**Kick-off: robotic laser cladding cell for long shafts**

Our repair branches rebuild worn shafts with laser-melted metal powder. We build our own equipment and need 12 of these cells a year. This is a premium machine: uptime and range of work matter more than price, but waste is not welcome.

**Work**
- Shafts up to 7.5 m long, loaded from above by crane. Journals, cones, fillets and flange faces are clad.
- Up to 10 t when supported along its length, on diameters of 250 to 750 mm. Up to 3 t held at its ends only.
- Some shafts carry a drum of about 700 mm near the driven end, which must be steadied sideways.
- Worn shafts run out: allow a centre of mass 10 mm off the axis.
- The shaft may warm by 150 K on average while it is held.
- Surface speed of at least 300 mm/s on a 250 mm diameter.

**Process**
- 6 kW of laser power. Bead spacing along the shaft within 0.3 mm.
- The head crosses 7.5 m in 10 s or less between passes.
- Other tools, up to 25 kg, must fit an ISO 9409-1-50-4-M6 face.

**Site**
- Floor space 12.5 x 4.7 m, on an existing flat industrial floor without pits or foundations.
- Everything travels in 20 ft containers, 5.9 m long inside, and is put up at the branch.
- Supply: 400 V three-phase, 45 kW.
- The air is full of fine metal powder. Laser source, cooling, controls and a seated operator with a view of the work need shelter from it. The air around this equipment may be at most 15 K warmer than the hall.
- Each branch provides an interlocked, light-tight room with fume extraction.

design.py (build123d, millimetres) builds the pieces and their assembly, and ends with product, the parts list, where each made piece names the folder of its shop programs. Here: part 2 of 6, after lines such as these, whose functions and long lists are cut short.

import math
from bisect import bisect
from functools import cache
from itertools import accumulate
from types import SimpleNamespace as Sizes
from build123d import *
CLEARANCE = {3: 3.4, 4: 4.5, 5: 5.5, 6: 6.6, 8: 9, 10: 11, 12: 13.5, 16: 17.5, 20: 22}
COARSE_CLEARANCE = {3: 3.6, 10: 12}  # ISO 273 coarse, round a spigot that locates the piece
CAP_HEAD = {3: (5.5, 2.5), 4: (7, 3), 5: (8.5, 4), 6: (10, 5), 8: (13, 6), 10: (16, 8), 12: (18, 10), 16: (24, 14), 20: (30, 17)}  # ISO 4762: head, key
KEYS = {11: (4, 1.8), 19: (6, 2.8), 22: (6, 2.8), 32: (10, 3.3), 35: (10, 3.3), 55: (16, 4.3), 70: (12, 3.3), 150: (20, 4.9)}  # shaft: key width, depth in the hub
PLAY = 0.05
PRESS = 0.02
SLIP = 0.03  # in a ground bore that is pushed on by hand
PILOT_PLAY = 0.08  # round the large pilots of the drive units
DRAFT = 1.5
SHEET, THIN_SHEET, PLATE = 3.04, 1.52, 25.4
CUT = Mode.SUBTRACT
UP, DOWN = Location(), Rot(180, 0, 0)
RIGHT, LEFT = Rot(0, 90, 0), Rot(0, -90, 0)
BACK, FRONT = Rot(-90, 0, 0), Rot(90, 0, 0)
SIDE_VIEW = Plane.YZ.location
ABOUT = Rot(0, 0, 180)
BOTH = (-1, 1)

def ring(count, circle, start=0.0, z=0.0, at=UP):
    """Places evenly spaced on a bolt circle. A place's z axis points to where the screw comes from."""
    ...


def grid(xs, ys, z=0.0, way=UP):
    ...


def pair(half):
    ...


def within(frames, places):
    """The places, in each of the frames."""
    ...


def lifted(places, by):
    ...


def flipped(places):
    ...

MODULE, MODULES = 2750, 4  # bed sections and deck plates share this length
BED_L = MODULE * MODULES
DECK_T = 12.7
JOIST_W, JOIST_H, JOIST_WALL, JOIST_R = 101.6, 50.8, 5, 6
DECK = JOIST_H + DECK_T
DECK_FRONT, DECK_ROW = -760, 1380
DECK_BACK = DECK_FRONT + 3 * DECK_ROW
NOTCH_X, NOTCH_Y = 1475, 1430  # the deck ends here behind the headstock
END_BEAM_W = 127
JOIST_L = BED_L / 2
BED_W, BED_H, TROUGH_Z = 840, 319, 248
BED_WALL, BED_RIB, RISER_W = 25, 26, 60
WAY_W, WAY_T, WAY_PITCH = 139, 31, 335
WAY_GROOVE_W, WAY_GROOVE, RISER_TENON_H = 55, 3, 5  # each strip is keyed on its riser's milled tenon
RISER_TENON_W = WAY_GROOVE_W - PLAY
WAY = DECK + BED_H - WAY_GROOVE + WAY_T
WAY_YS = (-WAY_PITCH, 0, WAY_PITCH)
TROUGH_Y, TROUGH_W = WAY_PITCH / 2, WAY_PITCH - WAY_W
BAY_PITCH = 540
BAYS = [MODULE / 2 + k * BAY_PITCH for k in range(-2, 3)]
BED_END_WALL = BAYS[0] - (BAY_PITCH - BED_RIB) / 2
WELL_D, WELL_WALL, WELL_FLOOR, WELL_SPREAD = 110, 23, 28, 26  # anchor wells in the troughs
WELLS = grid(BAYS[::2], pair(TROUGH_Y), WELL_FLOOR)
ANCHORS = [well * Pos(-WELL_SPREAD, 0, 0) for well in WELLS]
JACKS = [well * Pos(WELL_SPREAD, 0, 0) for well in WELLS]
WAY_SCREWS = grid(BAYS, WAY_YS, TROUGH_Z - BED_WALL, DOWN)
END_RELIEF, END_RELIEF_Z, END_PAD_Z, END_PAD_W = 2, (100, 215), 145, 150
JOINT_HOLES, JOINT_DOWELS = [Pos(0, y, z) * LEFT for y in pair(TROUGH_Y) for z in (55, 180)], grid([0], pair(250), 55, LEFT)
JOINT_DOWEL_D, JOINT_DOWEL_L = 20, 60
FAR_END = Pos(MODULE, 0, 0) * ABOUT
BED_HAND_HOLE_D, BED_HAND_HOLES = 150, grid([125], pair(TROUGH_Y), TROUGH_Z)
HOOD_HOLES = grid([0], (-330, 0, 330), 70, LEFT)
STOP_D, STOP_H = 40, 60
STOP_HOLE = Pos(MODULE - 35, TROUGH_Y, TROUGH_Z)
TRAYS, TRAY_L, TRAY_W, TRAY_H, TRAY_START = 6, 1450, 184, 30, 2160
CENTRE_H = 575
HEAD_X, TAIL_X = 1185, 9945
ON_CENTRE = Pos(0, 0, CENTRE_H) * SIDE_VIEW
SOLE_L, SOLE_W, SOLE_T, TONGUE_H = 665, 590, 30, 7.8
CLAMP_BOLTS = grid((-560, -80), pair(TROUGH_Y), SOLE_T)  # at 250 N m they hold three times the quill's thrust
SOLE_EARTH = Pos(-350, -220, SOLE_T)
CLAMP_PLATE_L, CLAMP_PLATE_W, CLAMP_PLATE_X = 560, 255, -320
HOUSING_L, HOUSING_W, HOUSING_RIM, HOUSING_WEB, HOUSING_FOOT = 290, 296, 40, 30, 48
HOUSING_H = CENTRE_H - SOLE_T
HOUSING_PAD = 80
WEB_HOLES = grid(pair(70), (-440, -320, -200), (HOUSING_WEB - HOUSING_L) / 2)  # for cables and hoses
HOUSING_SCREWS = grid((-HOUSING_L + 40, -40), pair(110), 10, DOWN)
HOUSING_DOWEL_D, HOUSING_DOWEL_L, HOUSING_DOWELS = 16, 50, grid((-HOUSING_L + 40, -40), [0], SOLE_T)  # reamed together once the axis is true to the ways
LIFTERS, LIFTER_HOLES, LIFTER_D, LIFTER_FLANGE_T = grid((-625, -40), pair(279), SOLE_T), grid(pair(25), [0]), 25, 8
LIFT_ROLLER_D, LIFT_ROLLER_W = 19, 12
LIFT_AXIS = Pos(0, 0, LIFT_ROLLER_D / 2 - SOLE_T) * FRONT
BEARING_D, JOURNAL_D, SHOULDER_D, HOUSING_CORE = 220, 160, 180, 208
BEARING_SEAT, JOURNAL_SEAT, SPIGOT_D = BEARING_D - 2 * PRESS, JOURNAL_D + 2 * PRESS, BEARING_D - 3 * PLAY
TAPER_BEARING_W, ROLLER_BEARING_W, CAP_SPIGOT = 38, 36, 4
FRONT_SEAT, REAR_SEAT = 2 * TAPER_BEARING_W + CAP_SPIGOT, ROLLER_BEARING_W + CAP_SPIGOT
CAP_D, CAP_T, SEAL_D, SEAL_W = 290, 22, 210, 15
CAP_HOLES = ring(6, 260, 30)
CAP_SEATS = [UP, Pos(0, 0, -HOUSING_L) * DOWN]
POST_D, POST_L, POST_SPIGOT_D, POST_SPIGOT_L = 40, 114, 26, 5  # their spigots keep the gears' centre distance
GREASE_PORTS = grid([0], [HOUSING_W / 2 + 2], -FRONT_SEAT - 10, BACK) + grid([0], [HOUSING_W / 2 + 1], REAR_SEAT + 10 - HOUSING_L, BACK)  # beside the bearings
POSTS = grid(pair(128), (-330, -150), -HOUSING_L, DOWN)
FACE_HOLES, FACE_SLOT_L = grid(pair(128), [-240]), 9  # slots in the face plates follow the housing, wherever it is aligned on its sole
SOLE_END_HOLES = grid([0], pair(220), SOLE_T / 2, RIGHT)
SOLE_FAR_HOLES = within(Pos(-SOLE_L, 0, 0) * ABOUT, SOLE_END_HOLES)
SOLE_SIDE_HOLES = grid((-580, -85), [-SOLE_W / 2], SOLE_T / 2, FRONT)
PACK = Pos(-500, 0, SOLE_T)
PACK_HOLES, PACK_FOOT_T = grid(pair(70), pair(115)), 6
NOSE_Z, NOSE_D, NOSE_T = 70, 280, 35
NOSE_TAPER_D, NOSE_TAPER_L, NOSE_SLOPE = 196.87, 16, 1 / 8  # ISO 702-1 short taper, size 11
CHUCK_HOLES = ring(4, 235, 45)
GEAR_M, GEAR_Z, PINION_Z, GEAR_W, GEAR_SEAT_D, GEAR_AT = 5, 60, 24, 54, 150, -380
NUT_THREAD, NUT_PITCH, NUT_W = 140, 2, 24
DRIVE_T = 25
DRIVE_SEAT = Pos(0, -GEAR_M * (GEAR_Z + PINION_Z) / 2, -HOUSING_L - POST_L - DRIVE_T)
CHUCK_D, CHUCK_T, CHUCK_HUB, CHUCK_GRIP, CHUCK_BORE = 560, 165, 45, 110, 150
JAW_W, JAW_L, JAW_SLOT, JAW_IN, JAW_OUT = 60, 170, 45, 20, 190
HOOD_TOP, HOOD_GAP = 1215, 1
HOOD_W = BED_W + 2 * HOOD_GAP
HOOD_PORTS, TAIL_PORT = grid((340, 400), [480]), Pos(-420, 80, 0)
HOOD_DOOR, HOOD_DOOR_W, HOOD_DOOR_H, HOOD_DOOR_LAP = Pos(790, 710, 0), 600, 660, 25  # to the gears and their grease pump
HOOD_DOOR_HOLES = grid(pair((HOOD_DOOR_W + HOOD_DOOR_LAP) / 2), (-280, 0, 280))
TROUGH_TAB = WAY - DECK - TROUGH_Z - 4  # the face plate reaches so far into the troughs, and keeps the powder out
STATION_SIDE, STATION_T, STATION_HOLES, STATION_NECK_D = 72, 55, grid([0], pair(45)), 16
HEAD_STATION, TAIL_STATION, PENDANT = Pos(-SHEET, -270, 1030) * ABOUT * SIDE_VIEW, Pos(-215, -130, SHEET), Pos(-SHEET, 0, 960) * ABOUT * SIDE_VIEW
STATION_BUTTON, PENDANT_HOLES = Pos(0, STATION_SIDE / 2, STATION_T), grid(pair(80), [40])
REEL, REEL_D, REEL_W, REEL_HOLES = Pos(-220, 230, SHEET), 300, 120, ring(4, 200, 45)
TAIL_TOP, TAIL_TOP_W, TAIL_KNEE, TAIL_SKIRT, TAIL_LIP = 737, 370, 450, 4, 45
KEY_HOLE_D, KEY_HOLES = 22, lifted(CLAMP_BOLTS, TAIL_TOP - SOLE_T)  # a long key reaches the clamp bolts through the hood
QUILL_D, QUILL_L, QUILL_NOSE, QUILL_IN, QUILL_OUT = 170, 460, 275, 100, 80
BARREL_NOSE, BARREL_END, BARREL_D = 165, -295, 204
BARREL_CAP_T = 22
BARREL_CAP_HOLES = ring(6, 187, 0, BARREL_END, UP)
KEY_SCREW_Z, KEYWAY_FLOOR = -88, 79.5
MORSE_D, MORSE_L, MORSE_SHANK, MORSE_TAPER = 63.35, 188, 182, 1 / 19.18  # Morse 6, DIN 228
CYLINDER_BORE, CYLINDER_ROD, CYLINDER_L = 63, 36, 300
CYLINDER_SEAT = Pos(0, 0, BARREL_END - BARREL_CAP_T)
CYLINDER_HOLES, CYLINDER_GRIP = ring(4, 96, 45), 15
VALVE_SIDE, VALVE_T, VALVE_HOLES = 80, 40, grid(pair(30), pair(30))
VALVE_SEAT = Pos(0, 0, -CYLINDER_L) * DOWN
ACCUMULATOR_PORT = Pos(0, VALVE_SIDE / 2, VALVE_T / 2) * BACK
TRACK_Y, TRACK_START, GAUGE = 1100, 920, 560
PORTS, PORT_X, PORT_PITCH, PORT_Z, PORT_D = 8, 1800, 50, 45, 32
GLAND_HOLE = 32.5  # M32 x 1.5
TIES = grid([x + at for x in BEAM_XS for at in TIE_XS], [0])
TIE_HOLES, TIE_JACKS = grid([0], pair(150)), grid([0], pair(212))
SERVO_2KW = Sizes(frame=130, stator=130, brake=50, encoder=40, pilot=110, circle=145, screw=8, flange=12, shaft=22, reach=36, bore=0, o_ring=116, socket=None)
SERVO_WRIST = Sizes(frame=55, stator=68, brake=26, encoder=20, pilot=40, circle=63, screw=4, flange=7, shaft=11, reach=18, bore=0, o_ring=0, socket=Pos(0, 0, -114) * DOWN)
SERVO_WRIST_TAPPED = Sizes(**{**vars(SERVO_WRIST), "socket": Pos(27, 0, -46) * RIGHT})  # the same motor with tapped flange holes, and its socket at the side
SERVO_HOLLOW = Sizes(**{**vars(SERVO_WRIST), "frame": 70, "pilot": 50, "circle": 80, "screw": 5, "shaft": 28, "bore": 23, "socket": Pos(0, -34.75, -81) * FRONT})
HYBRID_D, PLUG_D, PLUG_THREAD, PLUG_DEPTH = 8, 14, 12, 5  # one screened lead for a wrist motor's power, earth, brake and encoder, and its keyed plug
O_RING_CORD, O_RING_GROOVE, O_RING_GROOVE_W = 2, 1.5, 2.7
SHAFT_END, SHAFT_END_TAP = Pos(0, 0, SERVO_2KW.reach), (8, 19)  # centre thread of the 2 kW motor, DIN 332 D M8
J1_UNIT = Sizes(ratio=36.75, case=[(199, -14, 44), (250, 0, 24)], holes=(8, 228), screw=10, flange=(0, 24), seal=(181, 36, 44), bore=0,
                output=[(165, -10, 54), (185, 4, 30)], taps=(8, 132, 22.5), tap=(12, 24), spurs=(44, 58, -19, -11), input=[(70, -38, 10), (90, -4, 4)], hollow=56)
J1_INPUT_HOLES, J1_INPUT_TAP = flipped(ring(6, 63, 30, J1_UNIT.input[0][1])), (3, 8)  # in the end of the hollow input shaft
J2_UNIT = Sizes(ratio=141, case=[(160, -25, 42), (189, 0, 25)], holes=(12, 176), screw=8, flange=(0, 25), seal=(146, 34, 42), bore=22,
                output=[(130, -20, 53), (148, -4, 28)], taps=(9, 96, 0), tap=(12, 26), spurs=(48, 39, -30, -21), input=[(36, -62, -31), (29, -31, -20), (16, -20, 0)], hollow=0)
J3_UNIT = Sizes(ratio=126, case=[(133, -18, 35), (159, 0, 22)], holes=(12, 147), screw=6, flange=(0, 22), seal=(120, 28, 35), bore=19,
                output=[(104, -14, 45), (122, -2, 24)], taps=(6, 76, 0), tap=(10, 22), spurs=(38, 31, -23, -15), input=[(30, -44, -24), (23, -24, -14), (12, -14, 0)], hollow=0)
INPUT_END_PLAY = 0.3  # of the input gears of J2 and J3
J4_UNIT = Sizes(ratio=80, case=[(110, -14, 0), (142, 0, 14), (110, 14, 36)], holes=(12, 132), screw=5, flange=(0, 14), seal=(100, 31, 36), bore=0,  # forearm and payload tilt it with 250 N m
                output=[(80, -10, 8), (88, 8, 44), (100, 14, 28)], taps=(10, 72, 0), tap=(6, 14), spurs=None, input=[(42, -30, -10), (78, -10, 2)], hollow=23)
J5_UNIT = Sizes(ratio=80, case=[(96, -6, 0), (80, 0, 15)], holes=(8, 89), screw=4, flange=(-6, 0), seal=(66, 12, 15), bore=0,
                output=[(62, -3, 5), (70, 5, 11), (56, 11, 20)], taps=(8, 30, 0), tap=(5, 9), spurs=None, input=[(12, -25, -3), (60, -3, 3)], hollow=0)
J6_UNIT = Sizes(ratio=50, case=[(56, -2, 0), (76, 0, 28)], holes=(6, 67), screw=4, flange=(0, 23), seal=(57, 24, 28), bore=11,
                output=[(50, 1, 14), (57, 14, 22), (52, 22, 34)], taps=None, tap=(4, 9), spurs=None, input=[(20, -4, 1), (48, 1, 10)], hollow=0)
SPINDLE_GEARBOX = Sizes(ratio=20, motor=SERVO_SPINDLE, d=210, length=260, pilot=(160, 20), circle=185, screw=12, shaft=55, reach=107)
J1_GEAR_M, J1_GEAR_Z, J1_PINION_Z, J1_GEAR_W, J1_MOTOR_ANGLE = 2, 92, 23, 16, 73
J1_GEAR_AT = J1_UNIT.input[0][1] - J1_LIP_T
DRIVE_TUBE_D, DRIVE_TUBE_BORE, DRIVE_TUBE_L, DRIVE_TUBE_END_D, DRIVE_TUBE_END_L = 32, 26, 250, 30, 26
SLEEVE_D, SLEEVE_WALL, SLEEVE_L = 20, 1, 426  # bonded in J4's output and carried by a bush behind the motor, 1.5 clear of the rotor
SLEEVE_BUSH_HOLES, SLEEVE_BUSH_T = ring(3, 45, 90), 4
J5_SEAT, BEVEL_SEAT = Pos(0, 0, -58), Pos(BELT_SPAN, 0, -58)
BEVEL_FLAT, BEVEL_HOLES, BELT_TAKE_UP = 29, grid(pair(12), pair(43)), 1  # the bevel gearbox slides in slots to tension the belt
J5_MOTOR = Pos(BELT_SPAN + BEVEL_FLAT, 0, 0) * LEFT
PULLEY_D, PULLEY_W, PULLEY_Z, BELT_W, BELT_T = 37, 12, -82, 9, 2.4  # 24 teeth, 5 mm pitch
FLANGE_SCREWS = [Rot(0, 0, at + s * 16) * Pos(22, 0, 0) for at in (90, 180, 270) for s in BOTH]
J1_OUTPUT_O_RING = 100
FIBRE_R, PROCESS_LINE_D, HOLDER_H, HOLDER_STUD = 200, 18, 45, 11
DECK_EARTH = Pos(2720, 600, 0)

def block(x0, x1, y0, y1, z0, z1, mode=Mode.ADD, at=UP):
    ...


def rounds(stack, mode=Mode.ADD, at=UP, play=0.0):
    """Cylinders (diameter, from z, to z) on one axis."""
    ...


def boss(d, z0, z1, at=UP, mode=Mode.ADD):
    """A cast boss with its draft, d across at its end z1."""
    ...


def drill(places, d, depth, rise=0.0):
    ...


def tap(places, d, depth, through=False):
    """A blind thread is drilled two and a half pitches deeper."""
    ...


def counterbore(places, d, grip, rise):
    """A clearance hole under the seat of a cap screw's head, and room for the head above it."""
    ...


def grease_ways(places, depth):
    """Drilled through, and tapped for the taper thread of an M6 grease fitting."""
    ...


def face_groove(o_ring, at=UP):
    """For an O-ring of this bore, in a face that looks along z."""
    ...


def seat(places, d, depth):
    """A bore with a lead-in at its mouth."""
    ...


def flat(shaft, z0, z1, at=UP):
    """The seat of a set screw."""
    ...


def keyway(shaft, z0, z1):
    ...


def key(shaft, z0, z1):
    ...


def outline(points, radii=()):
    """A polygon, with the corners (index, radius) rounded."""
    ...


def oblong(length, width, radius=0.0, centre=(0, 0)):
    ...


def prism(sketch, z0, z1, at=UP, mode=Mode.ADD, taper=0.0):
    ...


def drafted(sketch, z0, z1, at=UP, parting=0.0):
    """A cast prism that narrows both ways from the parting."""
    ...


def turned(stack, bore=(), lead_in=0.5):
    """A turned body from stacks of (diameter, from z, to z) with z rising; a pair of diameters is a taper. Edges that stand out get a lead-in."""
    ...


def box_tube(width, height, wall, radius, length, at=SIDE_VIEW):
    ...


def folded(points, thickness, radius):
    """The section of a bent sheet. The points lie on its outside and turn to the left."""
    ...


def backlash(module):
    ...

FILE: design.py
def spur_teeth(module, teeth):
    """Involute teeth of 20 degrees; one stands on +x."""
    pitch_r, pressure = module * teeth / 2, math.radians(20)
    base, root, tip = pitch_r * math.cos(pressure), pitch_r - 1.25 * module, pitch_r + module
    involute = lambda a: math.tan(a) - a
    half = lambda r: (math.pi * module - backlash(module)) / (4 * pitch_r) + involute(pressure) - involute(math.acos(min(base / r, 1)))
    start = max(base, root)
    radii = [start + (tip - start) * f for f in (0, 0.08, 0.25, 0.6, 1)]
    polar = lambda r, a: (r * math.cos(a), r * math.sin(a))
    edges = []
    for k in range(teeth):
        mid = math.tau * k / teeth
        for s in BOTH:
            flank = [polar(r, mid + s * half(r)) for r in radii]
            edges += [Edge.make_three_point_arc(*flank[:3]), Edge.make_three_point_arc(*flank[2:])]
            if base > root:
                edges.append(Edge.make_line(polar(root, mid + s * half(base)), flank[0]))
        edges.append(Edge.make_line(polar(tip, mid - half(tip)), polar(tip, mid + half(tip))))
        edges.append(Edge.make_line(polar(root, mid + half(root)), polar(root, mid + math.tau / teeth - half(root))))
    face = Face(Wire(edges))
    return Sketch([face.fillet_2d((0.32 + 3.8 / teeth) * module, [v for v in face.vertices() if math.hypot(v.X, v.Y) < root + 0.01])])


# ---------------------------------------------------------------- lofted links
# A row is (x, y0, y1, z0, z1, fullness, parting): the section across x.


def section(x, y0, y1, z0, z1, n, mid, slope):
    """n: 2 is an ellipse, 6 nearly square. Both halves lean in from the parting by the draft."""
    y, half, edges = (y0 + y1) / 2, (y1 - y0) / 2, []
    for high in (z1 - mid, z0 - mid):
        lean = min(slope * abs(high), 0.6 * half)
        turns = [k * math.pi / 400 for k in range(401)]
        rise = [abs(math.sin(t)) ** (2 / n) if 0 < k < 400 else 0 for k, t in enumerate(turns)]
        fine = [(x, y + (half - lean * r) * math.copysign(abs(math.cos(t)) ** (2 / n), math.cos(t)), mid + high * r) for t, r in zip(turns, rise)]
        run = [0, *accumulate(math.dist(a, b) for a, b in zip(fine, fine[1:]))]
        spots = [(bisect(run, s := run[-1] * k / 12) - 1, s) for k in range(1, 12)]
        points = [fine[0], *(Vector(fine[i]) + (Vector(fine[i + 1]) - Vector(fine[i])) * ((s - run[i]) / (run[i + 1] - run[i])) for i, s in spots), fine[-1]]
        ways = [Vector(0, -lean, way * high).normalized() * (run[-1] / 12) for way in (1, -1)]
        edges.append(Edge.make_spline(points, ways, parameters=list(range(13)), scale=False))
    return Wire(edges)


def barrel_end(row, depth):
    """Rows that close a link in a barrel about z."""
    x, y0, y1, z0, z1, n, mid = row
    y, rows = (y0 + y1) / 2, []
    for f in (0.12, 0.2, 0.3, 0.4, 0.5, 0.6, 0.7, 0.8, 0.87, 0.93, 0.97, 0.99, 1):
        fz = 1 - (1 - f) ** 4 * 1.3
        rows.append((x + depth * (1 - math.sqrt(1 - f * f)), y + (y0 - y) * f, y + (y1 - y) * f, mid + (z0 - mid) * fz, mid + (z1 - mid) * fz, n, mid))
    return rows


def even(rows):
    """Rows at even steps, on curves that pass through the given ones and never overshoot them."""
    steps = [math.hypot(b[0] - a[0], max(abs(v - u) for u, v in zip(a[1:5], b[1:5]))) for a, b in zip(rows, rows[1:])]
    rates = [[(v - u) / h for u, v in zip(a, b)] for a, b, h in zip(rows, rows[1:], steps)]
    slopes = [rates[0], *([2 * p * q / (p + q) if p * q > 0 else 0 for p, q in zip(a, b)] for a, b in zip(rates, rates[1:])), rates[-1]]
    out, count = [], min(max(round(sum(steps) / 20), 10), 40)
    for i in range(count):
        s, k = i * sum(steps) / (count - 1), 0
        while k < len(steps) - 1 and s > steps[k]:
            s, k = s - steps[k], k + 1
        t, h = s / steps[k], steps[k]
        out.append([(1 + 2 * t) * (1 - t) ** 2 * a + t * (1 - t) ** 2 * h * p + t * t * (3 - 2 * t) * b + t * t * (t - 1) * h * q for a, b, p, q in zip(rows[k], rows[k + 1], slopes[k], slopes[k + 1])])
    return out


def lofted(rows, wall=0.0, start=None, end=None, at=Plane.XY):
    """A smooth solid through the rows; with a wall, the room inside it."""
    near = lambda rows, k: (rows[max(k - 1, 0)], rows[min(k + 1, len(rows) - 1)])
    slope = lambda a, b, i: (b[i] - a[i]) / (b[0] - a[0])
    rows = [(r[0], *(r[i] + wall * math.hypot(1, slope(*near(rows, k), i)) * (1 if i % 2 else -1) for i in range(1, 5)), *r[5:]) for k, r in enumerate(rows)]
    if start:
        rows = barrel_end((rows[0][0] + wall, *rows[0][1:]), start - wall) + rows[1:]
    if end:
        rows = rows[:-1] + barrel_end((rows[-1][0] - wall, *rows[-1][1:]), wall - end)[::-1]
    rows = even(rows)
    steep = [min(math.hypot(1, max(abs(slope(*near(rows, k), i)) for i in (1, 2))), 4) for k in range(len(rows))]
    return Solid.make_loft([at * section(*r, math.tan(math.radians(DRAFT)) * s) for r, s in zip(rows, steep)])


# ================================================================ standard parts


@cache
def make_cap_screw(d, length):
    head, key_size = CAP_HEAD[d]
    with BuildPart() as screw:
        rounds([(d, -length, 0), (head, 0, d)])
        prism(hexagon(key_size), 0.45 * d, d, mode=CUT)
    return screw.part


def hexagon(flats):
    with BuildSketch() as sketch:
        RegularPolygon(flats / 2, 6, major_radius=False)
    return sketch.sketch


@cache
def make_button_screw(d, length):
    with BuildPart() as screw:
        turned([(d, -length, 0), (1.8 * d, 0, 0.1 * d), ((1.8 * d, 0.8 * d), 0.1 * d, 0.55 * d)], lead_in=0)
        prism(hexagon(0.6 * d), 0.2 * d, d, mode=CUT)
    return screw.part


@cache
def make_countersunk_screw(d, length):
    with BuildPart() as screw:
        turned([(d, -length, -0.62 * d), ((d, 2.24 * d), -0.62 * d, 0)], lead_in=0)
        prism(hexagon(2 * d / 3), -0.4 * d, 0, mode=CUT)
    return screw.part


@cache
def make_hex_bolt(d, length):
    with BuildPart() as bolt:
        rounds([(d, -length, 0)])
        prism(hexagon(1.5 * d), 0, 0.625 * d)
    return bolt.part


@cache
def make_set_screw(d, length):
    with BuildPart() as screw:
        rounds([(d, -length, 0)])
        prism(hexagon(d / 2), -0.5 * d, 0, mode=CUT)
    return screw.part


@cache
def make_dowel(d, length):
    with BuildPart() as pin:
        turned([(d, 0, length)], lead_in=d / 10)
    return pin.part


@cache
def make_ring(bore, outside, width):
    """A seal, needle bearing, standoff or the like."""
    with BuildPart() as part:
        turned([(outside, 0, width)], [(bore, 0, width)], lead_in=0)
    return part.part


@cache
def make_bearing_ring(bore, outside, width, inner):
    """One ring of a rolling bearing; the inner one carries the rolling row."""
    wall = (outside - bore) / 2
    stack = [(bore + 0.66 * wall, 0, width), (outside - 0.6 * wall, 0.2 * width, 0.8 * width)]
    with BuildPart() as part:
        if inner:
            rounds(stack)
            rounds([(bore, 0, width)], CUT)
        else:
            rounds([(outside, 0, width)])
            rounds([(outside - 0.8 * wall, 0, width), stack[1]], CUT, play=0.02)
    return part.part


@cache
def make_grommet(hole, wall, barb=1.0):
    """Rubber: it is squeezed in its hole, and the barb springs out behind the wall."""
    with BuildPart() as grommet:
        turned([((hole - 1, hole + 0.4 + 2 * barb), -wall - 4, -wall), (hole + 0.4, -wall, 0), (hole + 6, 0, 2)], [(hole - 5, -wall - 4, 2)], lead_in=0)
    return grommet.part


def make_blanking_plug(hole):
    with BuildPart() as plug:
        turned([((hole - 1, hole + 2), -SHEET - 4, -SHEET), (hole + 0.5, -SHEET, 0), (hole + 4, 0, 1)], lead_in=0)
    return plug.part


def make_gland():
    with BuildPart() as gland:
        turned([(32, -11, 0), ((35, 28), 0, 30)], lead_in=0)
        prism(hexagon(36), 0, 20)
        rounds([(21, -11, 30)], CUT)
    return gland.part


def make_gland_nut():
    with BuildPart() as nut:
        prism(hexagon(41), 0, 7)
        rounds([(32, 0, 7)], CUT)
    return nut.part


def make_clinch_nut():
    with BuildPart() as nut:  # M5
        turned([(6.4, -0.9, 0), (8.7, 0, 2)], [(5, -0.9, 2)], lead_in=0)
    return nut.part


NIPPLE, RELIEF, UNION = [(4.5, 5, 8), ((6.5, 4), 8, 12)], [(6.5, 5, 10)], [(8, 5, 15)]


def make_grease_fitting(head):
    """Its taper thread M6x1 seals by itself, with the hexagon clear of the work."""
    with BuildPart() as fitting:
        turned([(6, -5, 2), (4, 2, 5), *head], lead_in=0)
        prism(hexagon(7), 2, 5)
    return fitting.part


def make_o_ring(bore):
    with BuildPart() as o_ring:
        Torus((bore + O_RING_CORD) / 2, O_RING_CORD / 2)
    return o_ring.part


def make_nut():
    with BuildPart() as nut:  # M8
        prism(hexagon(13), 0, 6.8)
        rounds([(8, 0, 6.8)], CUT)
    return nut.part


def make_line_holder():
    """On a stud; the line slides and tilts in the ball of its eye."""
    eye = Pos(0, 0, HOLDER_H) * RIGHT
    with BuildPart() as holder:
        rounds([(8, -HOLDER_STUD, 0), (12, 0, HOLDER_H)])
        prism(hexagon(14), 0, 8)
        rounds([(PROCESS_LINE_D + 16, -12, 12)], at=eye)
        rounds([(PROCESS_LINE_D + 2, -12, 12)], CUT, eye)
    return holder.part


def make_parallel_key(width, height, length):
    with BuildPart() as part:
        prism(oblong(length, width, width / 2 - 0.1), 0, height)
    return part.part


# ---------------------------------------------------------------- servo motors: stator, brake, encoder and rotor


def motor_holes(m):
    return ring(4, m.circle, 45)


def motor_screws(seat, m):
    return within(seat, flipped(lifted(motor_holes(m), -m.flange)))


def motor_length(m):
    return m.stator + m.brake + m.encoder


def motor_back(m):
    return Pos(0, 0, -motor_length(m)) * DOWN


def rotor_stack(m):
    return [(m.shaft, -motor_length(m) + 6 * (not m.bore), m.reach), (0.56 * m.frame, -m.stator + 10, -m.flange - 8),
            (0.66 * m.frame, -m.stator - m.brake / 2 - 2, -m.stator - m.brake / 2 + 2), (0.5 * m.frame, -motor_length(m) + 10, -motor_length(m) + 12)]


def octagon(m):
    with BuildSketch() as sketch:
        RegularPolygon((m.circle - CAP_HEAD[m.screw][0]) / 2 - 1, 8, major_radius=False, rotation=22.5)
    return sketch.sketch


def make_motor_stator(m):
    with BuildPart() as part:
        prism(oblong(m.frame, m.frame, m.frame / 9), -m.flange, 0)
        prism(octagon(m), -m.stator, -m.flange)
        rounds([(m.pilot, 0, 2.5)])
        drill(motor_holes(m), m.screw if m is SERVO_WRIST_TAPPED else CLEARANCE[m.screw], m.flange)
        if m.o_ring:
            face_groove(m.o_ring)
        if m is SERVO_WRIST_TAPPED:
            drill([m.socket], PLUG_THREAD, PLUG_DEPTH)
        if m.socket is None:  # power socket
            rounds([(0.3 * m.frame, 0.4 * m.frame, 0.72 * m.frame), (0.34 * m.frame, 0.72 * m.frame, 0.85 * m.frame)], at=Pos(0, 0, -m.stator + 0.2 * m.frame) * RIGHT)
        rounds(rotor_stack(m), CUT, play=PLAY)
    return part.part


def make_motor_brake(m):
    with BuildPart() as part:
        prism(octagon(m), -m.stator - m.brake, -m.stator)
        if m is SERVO_HOLLOW:
            drill([m.socket], PLUG_THREAD, PLUG_DEPTH)
        rounds(rotor_stack(m), CUT, play=PLAY)
    return part.part


def make_motor_encoder(m):
    with BuildPart() as part:
        turned([(0.8 * m.frame, -motor_length(m), -m.stator - m.brake)], lead_in=m.frame / 25)
        if m is SERVO_WRIST:
            drill([m.socket], PLUG_THREAD, PLUG_DEPTH)
        if m is SERVO_HOLLOW:
            drill(within(motor_back(m), SLEEVE_BUSH_HOLES), 3, 7)
        if m.socket is None:  # signal socket
            rounds([(0.2 * m.frame, 0.3 * m.frame, 0.62 * m.frame)], at=Pos(0, 0, -motor_length(m) + m.encoder / 2) * RIGHT)
        rounds(rotor_stack(m), CUT, play=PLAY)
    return part.part


def make_motor_rotor(m):
    with BuildPart() as part:
        rounds(rotor_stack(m))
        if m.bore:
            rounds([(m.bore, -motor_length(m), m.reach)], CUT)
        else:
            key(m.shaft, 5, m.reach - 1)
        if m is SERVO_2KW:
            drill([SHAFT_END], *SHAFT_END_TAP)
    return part.part


PLUG_L, PLUG_OUTLET = 30, Pos(PLUG_D / 2, 0, 34.7)


def make_motor_plug(angled):
    with BuildPart() as plug:
        turned([(PLUG_THREAD, 0.5 - PLUG_DEPTH, 0), (PLUG_D, 0, PLUG_OUTLET.position.Z + 5 if angled else PLUG_L)])
        if angled:
            rounds([(HYBRID_D + 1.6, -PLUG_D / 2, 1)], at=PLUG_OUTLET * RIGHT)
    return plug.part


# ---------------------------------------------------------------- cycloidal and strain wave reducers: case, output, input and seal


def case_holes(u):
    return ring(*u.holes)


def output_face(u):
    return max(z1 for d, z0, z1 in u.output)


def output_holes(u):
    return ring(*u.taps, output_face(u)) if u.taps else lifted(FLANGE_SCREWS, output_face(u))


def output_d(u):
    return next(d for d, z0, z1 in u.output if z1 == output_face(u))


PILOT_O_RING = Pos(0, 0, -7)


def pilot_groove(u):
    return u.case[0][0] - 2 * O_RING_GROOVE


def make_reducer_case(u):
    with BuildPart() as part:
        rounds(u.case)
        rounds(u.output + u.input, CUT, play=PLAY)
        rounds([u.seal], CUT)
        if u.spurs:
            rounds([(u.output[0][0] + 2 * PLAY, -60, 0)], CUT)
            add(make_ring(pilot_groove(u), u.case[0][0] + 1, O_RING_GROOVE_W).moved(PILOT_O_RING * Pos(0, 0, -O_RING_GROOVE_W / 2)), mode=CUT)
        drill(lifted(case_holes(u), u.flange[1]), CLEARANCE[u.screw], u.flange[1] - u.flange[0])
        if u is J6_UNIT:
            drill(lifted(case_holes(u), u.flange[1]), 7.4, 0, 10)
    return part.part


def make_reducer_output(u):
    with BuildPart() as part:
        rounds(u.output)
        if u.spurs:  # three spur gears on the crankshafts
            d, at, z0, z1 = u.spurs
            rounds([(d, z0, z1), (d / 3, z0 - 2, z1 + 2)], at=ring(3, 2 * at))
        rounds(u.input, CUT, play=PLAY)
        if u.hollow:
            rounds([(u.hollow if u.spurs else SLEEVE_D + PLAY, -60, 60)], CUT)
        if u is J1_UNIT:
            face_groove(J1_OUTPUT_O_RING, Pos(0, 0, output_face(u)))
        drill(output_holes(u), *u.tap)
    return part.part


def make_reducer_input(u):
    start = u.input[0][1]
    with BuildPart() as part:
        rounds(u.input)
        if u.hollow:
            rounds([(u.hollow, start, 60)], CUT)
        if u.bore:
            depth = {J2_UNIT.bore: 28 + INPUT_END_PLAY, J3_UNIT.bore: 18 + INPUT_END_PLAY, J6_UNIT.bore: 13}[u.bore]
            if u.spurs:  # the input gear slides on the keyed motor shaft, and is shut in between the shaft's end and the carrier
                seat([Pos(0, 0, start) * DOWN], u.bore + SLIP, depth)
            else:
                rounds([(u.bore, start, start + depth)], CUT)
            keyway(u.bore, start, start + depth)
        if u is J1_UNIT:
            key(u.input[0][0], start, J1_GEAR_AT + J1_GEAR_W)
            drill(J1_INPUT_HOLES, *J1_INPUT_TAP)
        if u is J4_UNIT:
            rounds([(DRIVE_TUBE_END_D, start, start + DRIVE_TUBE_END_L)], CUT)
            block(DRIVE_TUBE_BORE / 2, DRIVE_TUBE_D / 2, -3, 3, start + 7, start + DRIVE_TUBE_END_L)  # key for the drive tube
        if u is J5_UNIT:
            flat(u.input[0][0], start, start + PULLEY_W)
    return part.part


def make_reducer_seal(u):
    d, z0, z1 = u.seal
    with BuildPart() as part:
        turned([(d, z0, z1)], [(output_d(u) + 2 * PLAY, z0, z1)], lead_in=0)
    return part.part


# ---------------------------------------------------------------- planetary and bevel gearboxes: case, output and input


def gearbox_holes(g):
    return ring(4, g.circle, 45)


def gearbox_motor(g):
    return Pos(0, 0, -g.length)


def gearbox_stacks(g):
    sun = -g.length + g.motor.reach + 10
    return [(g.shaft, -20, g.reach), (0.6 * g.d, sun, -20)], [(1.7 * g.motor.shaft, -g.length + 4, sun - 1), (0.15 * g.d, sun - 1, sun + 30)]


def make_gearbox_case(g):
    with BuildPart() as part:
        rounds([(g.d, -g.length + 25, 0), (g.pilot[0], 0, g.pilot[1])])
        prism(oblong(g.motor.frame, g.motor.frame, g.motor.frame / 9), -g.length, -g.length + 25)
        rounds([*sum(gearbox_stacks(g), []), (g.motor.pilot, -g.length, -g.length + 4)], CUT, play=PLAY)
        drill(gearbox_holes(g), g.screw, 2.5 * g.screw)
        drill(within(gearbox_motor(g), flipped(motor_holes(g.motor))), g.motor.screw, 24)
    return part.part


def make_gearbox_output(g):
    output, sun = gearbox_stacks(g)
    with BuildPart() as part:
        rounds(output)
        rounds(sun, CUT, play=PLAY)
        key(g.shaft, g.reach - g.shaft + 4, g.reach - 1)
    return part.part


def make_gearbox_input(g):
    with BuildPart() as part:
        rounds(gearbox_stacks(g)[1])
        rounds([(g.motor.shaft, -g.length, -g.length + g.motor.reach + 1)], CUT)
        keyway(g.motor.shaft, -g.length, -g.length + g.motor.reach + 1)
    return part.part


BEVEL_MOTOR = BEVEL_SEAT.inverse() * J5_MOTOR
BEVEL_OUTPUT = [(12, -25, 40), (36, 40, 46)]
BEVEL_INPUT = [(20, 3, 20), (23, 20, 24)]


def make_bevel_case():
    with BuildPart() as part:
        rounds([J5_UNIT.case[0], (J5_UNIT.case[1][0] - 2 * BELT_TAKE_UP, 0, 88)])
        block(BEVEL_FLAT, 50, -40, 40, 28, 90, CUT)
        rounds(BEVEL_OUTPUT, CUT, play=PLAY)
        rounds([*BEVEL_INPUT, (SERVO_WRIST.pilot, 0, 3)], CUT, BEVEL_MOTOR, PLAY)
        for hole in BEVEL_HOLES:
            prism(oblong(CLEARANCE[4] + 2 * BELT_TAKE_UP, CLEARANCE[4], 2.2), -6, 0, hole, CUT)
        drill(within(BEVEL_MOTOR, flipped(motor_holes(SERVO_WRIST))), 4, 8)
    return part.part


def make_bevel_output():
    with BuildPart() as part:
        rounds(BEVEL_OUTPUT)
        d, start, end = BEVEL_OUTPUT[0]
        flat(d, start, start + PULLEY_W, ABOUT)
    return part.part


def make_bevel_input():
    with BuildPart() as part:
        rounds(BEVEL_INPUT)
        rounds([(SERVO_WRIST.shaft, 0, SERVO_WRIST.reach + 1)], CUT)
        keyway(SERVO_WRIST.shaft, 0, SERVO_WRIST.reach + 1)
    return part.part


# ================================================================ deck


def deck_plate(holes=(), start=0):
    with BuildPart() as plate:
        block(start, MODULE, 0, DECK_ROW, -DECK_T, 0)
        if holes:
            tap(holes, 12, DECK_T, through=True)
    return plate.part


def track_anchors(start, end):
    """Those of the ties between start and end; plates that are alike have the holes of all."""
    xs = [tie.position.X % MODULE for tie in TIES if start < tie.position.X < end]
    return within(grid(xs, [TRACK_Y - DECK_FRONT - DECK_ROW]), TIE_HOLES)


def make_bed_deck_plate():
    return deck_plate(within(Pos(0, -DECK_FRONT, -WELL_FLOOR), ANCHORS))


def make_track_deck_plate():
    return deck_plate(track_anchors(MODULE, BED_L))


def make_notched_deck_plate():
    with BuildPart() as plate:
        add(deck_plate(track_anchors(0, MODULE)))
        block(0, NOTCH_X, NOTCH_Y - DECK_FRONT - DECK_ROW, DECK_ROW, -DECK_T, 0, CUT)
    return plate.part


def make_rear_deck_plate():
    return deck_plate()


def make_short_deck_plate():
    with BuildPart() as plate:
        add(deck_plate(start=NOTCH_X))
        tap([DECK_EARTH], 8, DECK_T, through=True)
    return plate.part


def tube(width, height, wall, radius, length):
    """A sawn box section along x."""
    with BuildPart() as part:
        box_tube(width, height, wall, radius, length)
    return part.part


def make_joist():
    return tube(JOIST_W, JOIST_H, JOIST_WALL, JOIST_R, JOIST_L)


def make_short_joist():
    return tube(JOIST_W, JOIST_H, JOIST_WALL, JOIST_R, JOIST_L - NOTCH_X)


def make_right_edge_beam():
    return tube(END_BEAM_W, DECK, JOIST_WALL, JOIST_R, DECK_BACK - DECK_FRONT)


def make_left_edge_beam():
    return tube(DECK, DECK, JOIST_WALL, JOIST_R, NOTCH_Y - DECK_FRONT)


def make_notch_edge_beam():
    return tube(DECK, DECK, JOIST_WALL, JOIST_R, DECK_BACK - NOTCH_Y)


# ================================================================ bed


@cache
def bed_skin():
    lean = math.tan(math.radians(1))
    flare = (BED_H - TROUGH_Z) * lean
    points = [(-BED_W / 2, 0), (BED_W / 2, 0), (BED_W / 2 - TROUGH_Z * lean, TROUGH_Z)]
    for y in WAY_YS[::-1]:
        points += [(y + RISER_W / 2 + flare, TROUGH_Z), (y + RISER_W / 2, BED_H), (y - RISER_W / 2, BED_H), (y - RISER_W / 2 - flare, TROUGH_Z)]
    points.append((-points[2][0], TROUGH_Z))
    with BuildPart() as skin:
        prism(outline(points, [(2, 8), (15, 8), (3, 12), (14, 12), *((k, 25) for k in (6, 7, 10, 11))]), 0, MODULE, SIDE_VIEW)
        boss(WELL_D, TROUGH_Z - WELL_FLOOR + 1, 0, WELLS, CUT)
        boss(BED_HAND_HOLE_D, 1, -BED_WALL - 1, BED_HAND_HOLES, CUT)
    return skin.part


def end_relief():
    low, high = END_RELIEF_Z
    return oblong(BED_W + 20, high - low, centre=(0, (low + high) / 2)) - [oblong(END_PAD_W, BED_H, 20, (y, END_PAD_Z + BED_H / 2)) for y in pair(TROUGH_Y)]


@cache
def bed_room():
    """Five bays between cross ribs, open below"""
    with BuildPart() as room:
        for x in BAYS:
            prism(oblong(BAY_PITCH - BED_RIB, BED_W - 2 * BED_WALL - 6, 20, (x, 0)), -40, TROUGH_Z - BED_WALL)
        fillet(room.edges().group_by(Axis.Z)[-1], 10)
        boss(WELL_D + 2 * WELL_WALL, TROUGH_Z, -WELL_FLOOR, WELLS, CUT)  # drafted like the well, so that an even wall feeds its floor
    return room.part

def make_bed_section():
    with BuildPart() as bed:
        add(bed_skin())
        add(bed_room(), mode=CUT)
        for end in (UP, FAR_END):
            prism(end_relief(), 0, END_RELIEF, end * SIDE_VIEW, CUT)
        for y in WAY_YS:
            for s in BOTH:
                block(0, MODULE, y + s * RISER_TENON_W / 2, y + s * RISER_W, BED_H - RISER_TENON_H, BED_H, CUT)
        drill(WAY_SCREWS, CLEARANCE[10], BED_H)
        drill(ANCHORS, CLEARANCE[12], WELL_FLOOR)
        tap(JACKS, 16, WELL_FLOOR, through=True)
        drill(JOINT_HOLES, CLEARANCE[20], BED_END_WALL)
        drill(JOINT_DOWELS, JOINT_DOWEL_D, BED_END_WALL)
        tap(within(FAR_END, JOINT_HOLES), 20, BED_END_WALL, through=True)
        drill(within(FAR_END, JOINT_DOWELS), JOINT_DOWEL_D - PRESS, BED_END_WALL)
        tap(HOOD_HOLES, 16, BED_END_WALL, through=True)
        tap([STOP_HOLE], 12, 24)
    return bed.part


def make_way_strip():
    with BuildPart() as strip:
        block(0, MODULE, -WAY_W / 2, WAY_W / 2, 0, WAY_T)
        block(0, MODULE, -WAY_GROOVE_W / 2, WAY_GROOVE_W / 2, 0, WAY_GROOVE, CUT)
        tap(grid(BAYS, [0], WAY_GROOVE, DOWN), 10, 18)
    return strip.part


def make_way_stop():
    with BuildPart() as stop:
        turned([(STOP_D, 0, STOP_H)], [(CLEARANCE[12], 0, STOP_H)], lead_in=0)
    return stop.part


def make_powder_tray():
    """Liners that lie end to end in the troughs and catch the overspray"""
    with BuildPart() as tray:
        prism(folded([(-TRAY_W / 2, TRAY_H), (-TRAY_W / 2, 0), (TRAY_W / 2, 0), (TRAY_W / 2, TRAY_H)], THIN_SHEET, THIN_SHEET), -TRAY_L / 2, TRAY_L / 2, SIDE_VIEW)
    return tray.part


# ================================================================ headstock and tailstock


def make_sole_plate():
    with BuildPart() as sole:
        block(-SOLE_L, 0, -SOLE_W / 2, SOLE_W / 2, 0, SOLE_T)
        for y in pair(TROUGH_Y):  # tongues between the ways
            block(-SOLE_L, 0, y - TROUGH_W / 2 + 2 * PLAY, y + TROUGH_W / 2 - 2 * PLAY, -TONGUE_H, 0)
        drill(CLAMP_BOLTS, 20.5, SOLE_T + TONGUE_H)
        counterbore(HOUSING_SCREWS, 16, SOLE_T, SOLE_T)
        drill(HOUSING_DOWELS, HOUSING_DOWEL_D - PRESS, SOLE_T)
        drill(LIFTERS, LIFTER_D, SOLE_T)
        tap(within(PACK, PACK_HOLES) + within(LIFTERS, LIFTER_HOLES) + [SOLE_EARTH], 8, 18)
        tap(SOLE_END_HOLES + SOLE_FAR_HOLES + SOLE_SIDE_HOLES, 6, 12)
    return sole.part


LIFT_ROLLER = [(LIFT_ROLLER_D, -LIFT_ROLLER_W / 2, LIFT_ROLLER_W / 2), (6, -10, 10)]


def make_lifter_body():
    with BuildPart() as body:
        prism(oblong(68, 28, 8), 0, LIFTER_FLANGE_T)
        turned([(LIFTER_D - 0.3, 3 - SOLE_T, 55)])
        rounds(LIFT_ROLLER, CUT, LIFT_AXIS, PLAY)
        drill(LIFTER_HOLES, CLEARANCE[8], 0, LIFTER_FLANGE_T)
    return body.part


def make_lifter_roller():
    with BuildPart() as roller:
        rounds(LIFT_ROLLER)
    return roller.part


def make_clamp_plate():
    with BuildPart() as plate:
        prism(oblong(CLAMP_PLATE_L, CLAMP_PLATE_W, 10), -PLATE, 0)
        tap([Pos(p.position.X - CLAMP_PLATE_X, p.position.Y - TROUGH_Y, 0) for p in CLAMP_BOLTS if p.position.Y > 0], 20, PLATE, through=True)
    return plate.part


@cache
def housing_skin():
    """A barrel on an H-section pedestal"""
    r, mid = HOUSING_W / 2, -HOUSING_L / 2
    flare = r + HOUSING_L / 2 * math.tan(math.radians(1))
    with BuildSketch() as side:
        Circle(flare)
        add(oblong(2 * flare, HOUSING_H + 5, centre=(0, -(HOUSING_H + 5) / 2)))
    with BuildSketch() as pocket:
        add(oblong(HOUSING_W - 2 * HOUSING_RIM, HOUSING_H - HOUSING_FOOT, centre=(0, (HOUSING_FOOT - HOUSING_H) / 2)))
        Circle(r, mode=CUT)
        fillet(pocket.vertices(), 14)
    with BuildPart() as skin:
        drafted(side.sketch, -HOUSING_L, 0, parting=mid)
        for z in (0, -HOUSING_L):
            prism(pocket.sketch, z, mid + math.copysign(HOUSING_WEB / 2, z - mid), mode=CUT, taper=DRAFT)
        fillet([e for e in skin.edges() if abs(abs(e.center().Z - mid) - HOUSING_WEB / 2) < 0.01], 8)
    return skin.part


@cache
def housing_room():
    with BuildPart() as room:
        rounds([(HOUSING_CORE, -HOUSING_L - 50, 50)])
        block(-HOUSING_W / 2 - 30, HOUSING_W / 2 + 30, -HOUSING_H - 45, -HOUSING_H + 4, -HOUSING_L + HOUSING_PAD, -HOUSING_PAD)  # relief between the foot's pads
    return room.part


def make_spindle_housing():
    with BuildPart() as housing:
        add(housing_skin())
        add(housing_room(), mode=CUT)
        block(-HOUSING_W, HOUSING_W, -HOUSING_H - 10, -HOUSING_H, -HOUSING_L, 0, CUT)
        for side, depth in zip(CAP_SEATS, (FRONT_SEAT, REAR_SEAT)):
            seat([side], BEARING_SEAT, depth)
        tap(within(CAP_SEATS, CAP_HOLES), 10, 24)
        seat(POSTS, POST_SPIGOT_D, POST_SPIGOT_L + 1)
        tap(POSTS, 16, 36)
        grease_ways(GREASE_PORTS, (HOUSING_W - HOUSING_CORE) / 2 + 4)
        drill(within(ON_CENTRE.inverse(), flipped(HOUSING_DOWELS)), HOUSING_DOWEL_D, HOUSING_FOOT + 5)
        tap(FACE_HOLES, 6, 12)
        tap(within(ON_CENTRE.inverse(), lifted(HOUSING_SCREWS, 10 - SOLE_T)), 16, 30)
        drill(WEB_HOLES, 20, HOUSING_WEB)
    return housing.part


def make_bearing_cap():
    with BuildPart() as cap:
        turned([(SPIGOT_D, -CAP_SPIGOT, 0), (CAP_D, 0, CAP_T)], [(206, -CAP_SPIGOT, 2), (SHOULDER_D + 6, 2, CAP_T - SEAL_W), (SEAL_D, CAP_T - SEAL_W, CAP_T)])
        drill(lifted(CAP_HOLES, CAP_T), COARSE_CLEARANCE[10], CAP_T)
    return cap.part


GEAR_KEY, GEAR_KEYWAY = Pos(GEAR_SEAT_D / 2 - 7.5, 0, GEAR_AT + GEAR_W / 2) * RIGHT, oblong(45, KEYS[GEAR_SEAT_D][0], 9.9)


def make_spindle():
    nose = (NOSE_TAPER_D, NOSE_TAPER_D - 2 * NOSE_SLOPE * NOSE_TAPER_L)
    with BuildPart() as spindle:
        turned([(NUT_THREAD, GEAR_AT - NUT_W, GEAR_AT - 2), (NUT_THREAD - 4, GEAR_AT - 2, GEAR_AT + 2), (GEAR_SEAT_D, GEAR_AT + 2, GEAR_AT + GEAR_W + 2),
                (JOURNAL_SEAT, GEAR_AT + GEAR_W + 2, -CAP_SPIGOT), (SHOULDER_D, -CAP_SPIGOT, NOSE_Z - NOSE_T), (NOSE_D, NOSE_Z - NOSE_T, NOSE_Z), (nose, NOSE_Z, NOSE_Z + NOSE_TAPER_L)])
        tap(lifted(CHUCK_HOLES, NOSE_Z), 20, NOSE_T, through=True)
        prism(GEAR_KEYWAY, 0, 10, GEAR_KEY, CUT)
    return spindle.part


def sleeve(length):
    with BuildPart() as part:
        turned([(SHOULDER_D, 0, length)], [(JOURNAL_D + 0.2, 0, length)])
    return part.part


def make_bearing_sleeve():
    return sleeve(HOUSING_L - FRONT_SEAT - REAR_SEAT)


def make_seal_sleeve():
    return sleeve(-HOUSING_L + CAP_SPIGOT - GEAR_AT - GEAR_W)


def make_lock_nut():
    with BuildPart() as nut:  # KM 28
        turned([(180, 0, NUT_W)], [(NUT_THREAD, 0, NUT_W)], lead_in=1)
        for slot in ring(4, 180):
            block(-6, 6, -7, 7, 0, NUT_W, CUT, slot)
    return nut.part


def gear_bore(shaft):
    """The gears of spindle and track are keyed, and shrunk on hot."""
    return shaft - min(max(round(shaft / 900, 2), 2 * PRESS), 4 * PRESS)


def gear(module, teeth, width, shaft, hub=()):
    with BuildPart() as part:
        prism(spur_teeth(module, teeth), 0, width)
        rounds(hub)
        rounds([(gear_bore(shaft), -100, 100)], CUT)
        keyway(shaft, -100, 100)
    return part.part


def make_spindle_gear():
    return gear(GEAR_M, GEAR_Z, GEAR_W, GEAR_SEAT_D)


def make_spindle_pinion():
    return gear(GEAR_M, PINION_Z, GEAR_W + 4, SPINDLE_GEARBOX.shaft)


def make_drive_post():
    spigot, start, end = POST_SPIGOT_D - PILOT_PLAY, -POST_SPIGOT_L, POST_L + POST_SPIGOT_L
    with BuildPart() as post:
        turned([(spigot, start, 0), (POST_D, 0, POST_L), (spigot, POST_L, end)], [(CLEARANCE[16], start, end)])
    return post.part


POST_SEATS = within(DRIVE_SEAT.inverse(), flipped(lifted(POSTS, POST_L)))


def make_drive_plate():
    with BuildPart() as plate:
        prism(oblong(310, 270, 20, (0, -22)), 0, DRIVE_T)
        seat([DOWN], SPINDLE_GEARBOX.pilot[0] + PILOT_PLAY, DRIVE_T)
        drill(lifted(gearbox_holes(SPINDLE_GEARBOX), DRIVE_T), CLEARANCE[12], DRIVE_T)
        drill(POST_SEATS, CLEARANCE[16], DRIVE_T)
        seat(POST_SEATS, POST_SPIGOT_D, POST_SPIGOT_L + 1)
    return plate.part


def pack_foot():
    block(-90, 90, -130, 130, 0, PACK_FOOT_T)
    drill(PACK_HOLES, CLEARANCE[8], 0, PACK_FOOT_T)


def make_grease_pump():
    with BuildPart() as pump:
        pack_foot()
        prism(oblong(130, 130, 12), PACK_FOOT_T, 70)
        turned([(120, 70, 170)], lead_in=6)
    return pump.part


def make_chuck_body():
    with BuildPart() as chuck:
        turned([(400, 0, CHUCK_HUB), (CHUCK_D, CHUCK_HUB, CHUCK_T)], [((NOSE_TAPER_D, NOSE_TAPER_D - 2 * NOSE_SLOPE * 18), 0, 18), (CHUCK_BORE, 18, CHUCK_T)], lead_in=0)
        chamfer(chuck.edges().filter_by(GeomType.CIRCLE).group_by(SortBy.RADIUS)[-1], 4)
        floor = CHUCK_T - JAW_SLOT
        for slot in ring(4, 0):
            block(0, CHUCK_D, -JAW_W / 2 - PLAY, JAW_W / 2 + PLAY, floor, CHUCK_T, CUT, slot)
            block(0, CHUCK_D, -JAW_W / 2 - 12, JAW_W / 2 + 12, floor, floor + 20 + PLAY, CUT, slot)
            block(JAW_IN + 65, JAW_OUT + 85, -15, 15, floor - 20, floor, CUT, slot)  # room of the operating screw
        counterbore(lifted(CHUCK_HOLES, CHUCK_GRIP), 20, CHUCK_GRIP, CHUCK_T)
    return chuck.part


def make_chuck_jaw():
    with BuildPart() as jaw:
        prism(outline([(0, 0), (JAW_L, 0), (JAW_L, 70), (115, 70), (115, 95), (60, 95), (60, 120), (0, 120)]), -JAW_W / 2, JAW_W / 2, FRONT)
        block(30, JAW_L, -JAW_W / 2 - 11, JAW_W / 2 + 11, 0, 20)
        block(65, 85, -14, 14, -18, 0)
        chamfer(jaw.edges().filter_by(Axis.Z).group_by(Axis.X)[0], 22)
    return jaw.part


def make_headstock_face():
    with BuildPart() as face:
        block(-HOOD_W / 2, HOOD_W / 2, -CENTRE_H + 2, HOOD_TOP - SHEET - WAY - CENTRE_H, 0, SHEET)
        for y in pair(TROUGH_Y):
            prism(oblong(TROUGH_W - 4, 2 * TROUGH_TAB, 6, (y, -CENTRE_H)), 0, SHEET)
        face_plate_holes()
    return face.part


def face_plate_holes():
    rounds([(CAP_D + 4, 0, SHEET)], CUT)
    drill(within(ON_CENTRE.inverse(), SOLE_END_HOLES), CLEARANCE[6], 0, SHEET)
    with BuildSketch() as slots, Locations(*FACE_HOLES):
        SlotOverall(FACE_SLOT_L, CLEARANCE[6])
    prism(slots.sketch, 0, SHEET, mode=CUT)


def station_holes(at):
    drill([at], STATION_NECK_D + 0.5, SHEET)
    drill(within(at, STATION_HOLES), CLEARANCE[5], SHEET)


def make_station():
    """A box with a key switch; a neck lines its cable's way through the sheet."""
    with BuildPart() as station:
        prism(oblong(STATION_SIDE, 2 * STATION_SIDE, 6), 0, STATION_T)
        rounds([(STATION_NECK_D, -SHEET - 8, 0)])
        rounds([(28, STATION_T, STATION_T + 13)], at=Pos(0, -STATION_SIDE / 2, 0))
        drill([UP], 6, SHEET + 8)
        drill(flipped(STATION_HOLES), 5, 10)
        drill([STATION_BUTTON], 22, 30)
    return station.part


def make_pendant_holder():
    with BuildPart() as holder:
        block(-120, 120, -8, 90, 0, 76)
        block(-112, 112, 0, 90, 10, 70, CUT)
        block(-12, 12, -8, 90, 25, 76, CUT)  # for the lead
        drill(flipped(PENDANT_HOLES), 5, 10)
    return holder.part


def make_pendant():
    """With its screen, its stop button and, at its side, the enabling switch."""
    with BuildPart() as pendant:
        prism(oblong(220, 180, 20, (0, 90)), 11, 69)
        block(-95, 45, 30, 165, 68, 69, CUT)
        rounds([(24, 69, 77), (36, 77, 89)], at=Pos(78, 148, 0))
        block(-116, -110, 100, 155, 25, 50)
    return pendant.part


def make_headstock_hood():
    top = HOOD_TOP - DECK
    with BuildPart() as hood:
        prism(folded([(HEAD_X + SHEET, top), (-SHEET, top), (-SHEET, 5)], SHEET, SHEET), -HOOD_W / 2, HOOD_W / 2, FRONT)
        drill(HOOD_HOLES, CLEARANCE[16], 0, SHEET)
        station_holes(HEAD_STATION)
        drill(within(PENDANT, PENDANT_HOLES), CLEARANCE[5], SHEET)
        for z in range(620, 900, 30):  # vents for the motor
            prism(oblong(360, 10, 4.9, (0, z)), -SHEET, 0, SIDE_VIEW, CUT)
    return hood.part


def make_headstock_front():
    with BuildPart() as side:
        prism(outline([(-SHEET, 0), (HEAD_X + SHEET, 0), (HEAD_X + SHEET, HOOD_TOP - DECK), (-SHEET, HOOD_TOP - DECK)], [(3, 2 * SHEET)]), 0, SHEET)
    return side.part


def make_headstock_back():
    with BuildPart() as side:
        add(make_headstock_front())
        drill(HOOD_PORTS, PORT_D, 0, SHEET)  # for the cables
        prism(oblong(HOOD_DOOR_W, HOOD_DOOR_H, 20), 0, SHEET, HOOD_DOOR, CUT)
        drill(within(HOOD_DOOR, HOOD_DOOR_HOLES), 6.4, 0, SHEET)
    return side.part


def make_headstock_door():
    with BuildPart() as door:
        prism(oblong(HOOD_DOOR_W + 2 * HOOD_DOOR_LAP, HOOD_DOOR_H + 2 * HOOD_DOOR_LAP, 10), 0, SHEET)
        drill(HOOD_DOOR_HOLES, CLEARANCE[5], 0, SHEET)
    return door.part


TAIL_Y = SOLE_W / 2 + SHEET
TAIL_LIP_HOLES = grid((-580, -85), [-TAIL_Y], TAIL_KNEE - TAIL_LIP + 15, FRONT)


def make_tailstock_hood():
    points = [(TAIL_Y, TAIL_SKIRT + SOLE_T - 8), (TAIL_Y, TAIL_KNEE), (TAIL_TOP_W / 2, TAIL_TOP), (-TAIL_TOP_W / 2, TAIL_TOP), (-TAIL_Y + SHEET, TAIL_KNEE), (-TAIL_Y + SHEET, TAIL_KNEE - TAIL_LIP)]
    with BuildPart() as hood:
        prism(folded(points, SHEET, SHEET), -SOLE_L, 0, SIDE_VIEW)
        drill(lifted(TAIL_LIP_HOLES, -SHEET), 6.4, SHEET)
        drill(KEY_HOLES, KEY_HOLE_D, SHEET)
    return hood.part


def tailstock_end():
    half = [(TAIL_Y, TAIL_SKIRT), (TAIL_Y, TAIL_KNEE), (TAIL_TOP_W / 2, TAIL_TOP)]
    prism(outline([(y, z - CENTRE_H) for y, z in half + [(-y, z) for y, z in half[::-1]]], [(2, 2 * SHEET), (3, 2 * SHEET)]), 0, SHEET)


def make_tailstock_face():
    with BuildPart() as face:
        tailstock_end()
        face_plate_holes()
        station_holes(TAIL_STATION)
    return face.part


def make_tailstock_end():
    with BuildPart() as end:
        tailstock_end()
        drill(within(ON_CENTRE.inverse(), SOLE_END_HOLES), CLEARANCE[6], 0, SHEET)
    return end.part


TAIL_DOOR = Pos(0, -SOLE_W / 2, 0) * FRONT


def make_tailstock_door():
    """It gives access to the power pack"""
    with BuildPart() as door:
        block(-SOLE_L + 1, -1, TAIL_SKIRT, TAIL_KNEE - 8, 0, SHEET)
        drill(within(TAIL_DOOR.inverse(), SOLE_SIDE_HOLES), CLEARANCE[6], 0, SHEET)
        drill(within(TAIL_DOOR.inverse(), TAIL_LIP_HOLES), CLEARANCE[5], SHEET)
        rounds([(GLAND_HOLE, 0, SHEET)], CUT, TAIL_PORT)
        drill(within(REEL, REEL_HOLES), CLEARANCE[6], SHEET)
    return door.part


def make_cable_reel():
    """It lays the tailstock's cable down on the deck and picks it up; the drum turns inside its case."""
    with BuildPart() as reel:
        turned([(REEL_D, 0, REEL_W)], lead_in=8)
        block(REEL_D / 2 - 50, REEL_D / 2, -REEL_D / 2, 0, REEL_W - 50, REEL_W - 10)
        drill(flipped(REEL_HOLES), 6, 12)
    return reel.part


KEY_SCREW = Pos(0, KEYWAY_FLOOR + 20.5, KEY_SCREW_Z) * BACK


def make_quill_barrel():
    with BuildPart() as barrel:
        turned([(BARREL_D, BARREL_END, 2 - FRONT_SEAT), (SPIGOT_D, 2 - FRONT_SEAT, 0), (CAP_D, 0, CAP_T), (BEARING_D, CAP_T, BARREL_NOSE)], [(QUILL_D, BARREL_END, BARREL_NOSE)], lead_in=1)
        drill(lifted(CAP_HOLES, CAP_T), COARSE_CLEARANCE[10], CAP_T)
        tap(flipped(BARREL_CAP_HOLES), 8, 20)
        tap(lifted([KEY_SCREW], 3), 12, 22, through=True)
    return barrel.part


def make_barrel_cap():
    with BuildPart() as cap:
        turned([(BARREL_D, 0, BARREL_CAP_T), (QUILL_D - PLAY, BARREL_CAP_T, BARREL_CAP_T + 4)], [(50, 0, CYLINDER_GRIP), (120, CYLINDER_GRIP, BARREL_CAP_T + 4)])
        drill(within(CYLINDER_SEAT.inverse(), BARREL_CAP_HOLES), CLEARANCE[8], BARREL_CAP_T)
        drill(lifted(CYLINDER_HOLES, CYLINDER_GRIP), CLEARANCE[10], CYLINDER_GRIP)
        drill([Pos(0, -72, 0)], 7, 0, BARREL_CAP_T + 4)  # vents the room behind the quill
    return cap.part


QUILL_KEY = Pos(0, KEYWAY_FLOOR, KEY_SCREW_Z + (QUILL_IN - QUILL_OUT) / 2) * BACK * Rot(0, 0, 90)
QUILL_KEYWAY = oblong(QUILL_IN + QUILL_OUT + 18, 12.2, 5)  # longer than the stroke, which the cylinder ends


def make_quill():
    end, small = QUILL_NOSE - QUILL_L, MORSE_D - MORSE_L * MORSE_TAPER
    with BuildPart() as quill:
        turned([(QUILL_D - PLAY, end, QUILL_NOSE)], [((small, MORSE_D), QUILL_NOSE - MORSE_L, QUILL_NOSE)], lead_in=1)
        tap([Pos(0, 0, end) * DOWN], 24, 40)
        prism(QUILL_KEYWAY, 0, 10, QUILL_KEY, CUT)
    return quill.part


CENTRE_SPINDLE = [(36, -60, 10), (76, 10, 22), (60, 22, 32)]


def make_centre_body():
    with BuildPart() as body:
        turned([((MORSE_D - MORSE_SHANK * MORSE_TAPER, MORSE_D), -MORSE_SHANK, 0), (MORSE_D, 0, 3), (124, 3, 15), (100, 15, 17), (124, 17, 30)], lead_in=1)
        for slot in ring(4, 124):  # the draw-off nut takes a hook spanner
            block(-5, 5, -5, 5, 3, 15, CUT, slot)
        rounds(CENTRE_SPINDLE, CUT, play=PLAY)
    return body.part


def make_centre_point():
    with BuildPart() as point:
        turned(CENTRE_SPINDLE + [((70, 1), 32, 32 + 34.5 / math.tan(math.radians(30)))], lead_in=0)
    return point.part


PISTON_Z = -CYLINDER_L + 30 + QUILL_IN


def make_cylinder_body():
    with BuildPart() as body:
        prism(oblong(90, 90, 8), -45, 0)
        prism(oblong(90, 90, 8), -CYLINDER_L, -CYLINDER_L + 25)
        rounds([(78, -CYLINDER_L, 0), (50 - PLAY, 0, 8)])
        rounds([(CYLINDER_BORE, PISTON_Z - QUILL_IN, PISTON_Z + 30 + QUILL_OUT), (CYLINDER_ROD, PISTON_Z, 8)], CUT, play=PLAY)
        drill(CYLINDER_HOLES, 10, 22)
        drill(within(VALVE_SEAT, VALVE_HOLES), 6, 14)
        drill([VALVE_SEAT], 8, 31)  # port
    return body.part


def make_holding_valve():
    """A pilot-operated check valve with a relief valve and a pressure switch, flanged on the cylinder's port."""
    with BuildPart() as valve:
        prism(oblong(VALVE_SIDE, VALVE_SIDE, 3), 0, VALVE_T)
        rounds([(24, 0, 45)], at=ABOUT * ACCUMULATOR_PORT)
        drill(VALVE_HOLES, CLEARANCE[6], 0, VALVE_T)
        drill([DOWN], 8, VALVE_T / 2)
        drill([ACCUMULATOR_PORT], 9, VALVE_SIDE / 2 + 5)
        drill([ACCUMULATOR_PORT], 16, 14)
    return valve.part


def make_accumulator():
    with BuildPart() as accumulator:
        turned([(16, -12, 0), (24, 0, 12), (50, 12, 150)], lead_in=1)
        prism(hexagon(27), 1, 12)
    return accumulator.part


ROD_END = QUILL_NOSE - QUILL_L - CYLINDER_SEAT.position.Z


def make_cylinder_rod():
    with BuildPart() as rod:
        rounds([(CYLINDER_BORE, PISTON_Z, PISTON_Z + 30), (CYLINDER_ROD, PISTON_Z, ROD_END), (24, ROD_END, ROD_END + 34)])
    return rod.part


def make_power_pack():
    with BuildPart() as pack:
        pack_foot()
        prism(oblong(200, 180, 15), PACK_FOOT_T, 150)
        block(-60, 60, -60, 60, 150, 200)
        turned([(130, 200, 380)], lead_in=10)
    return pack.part
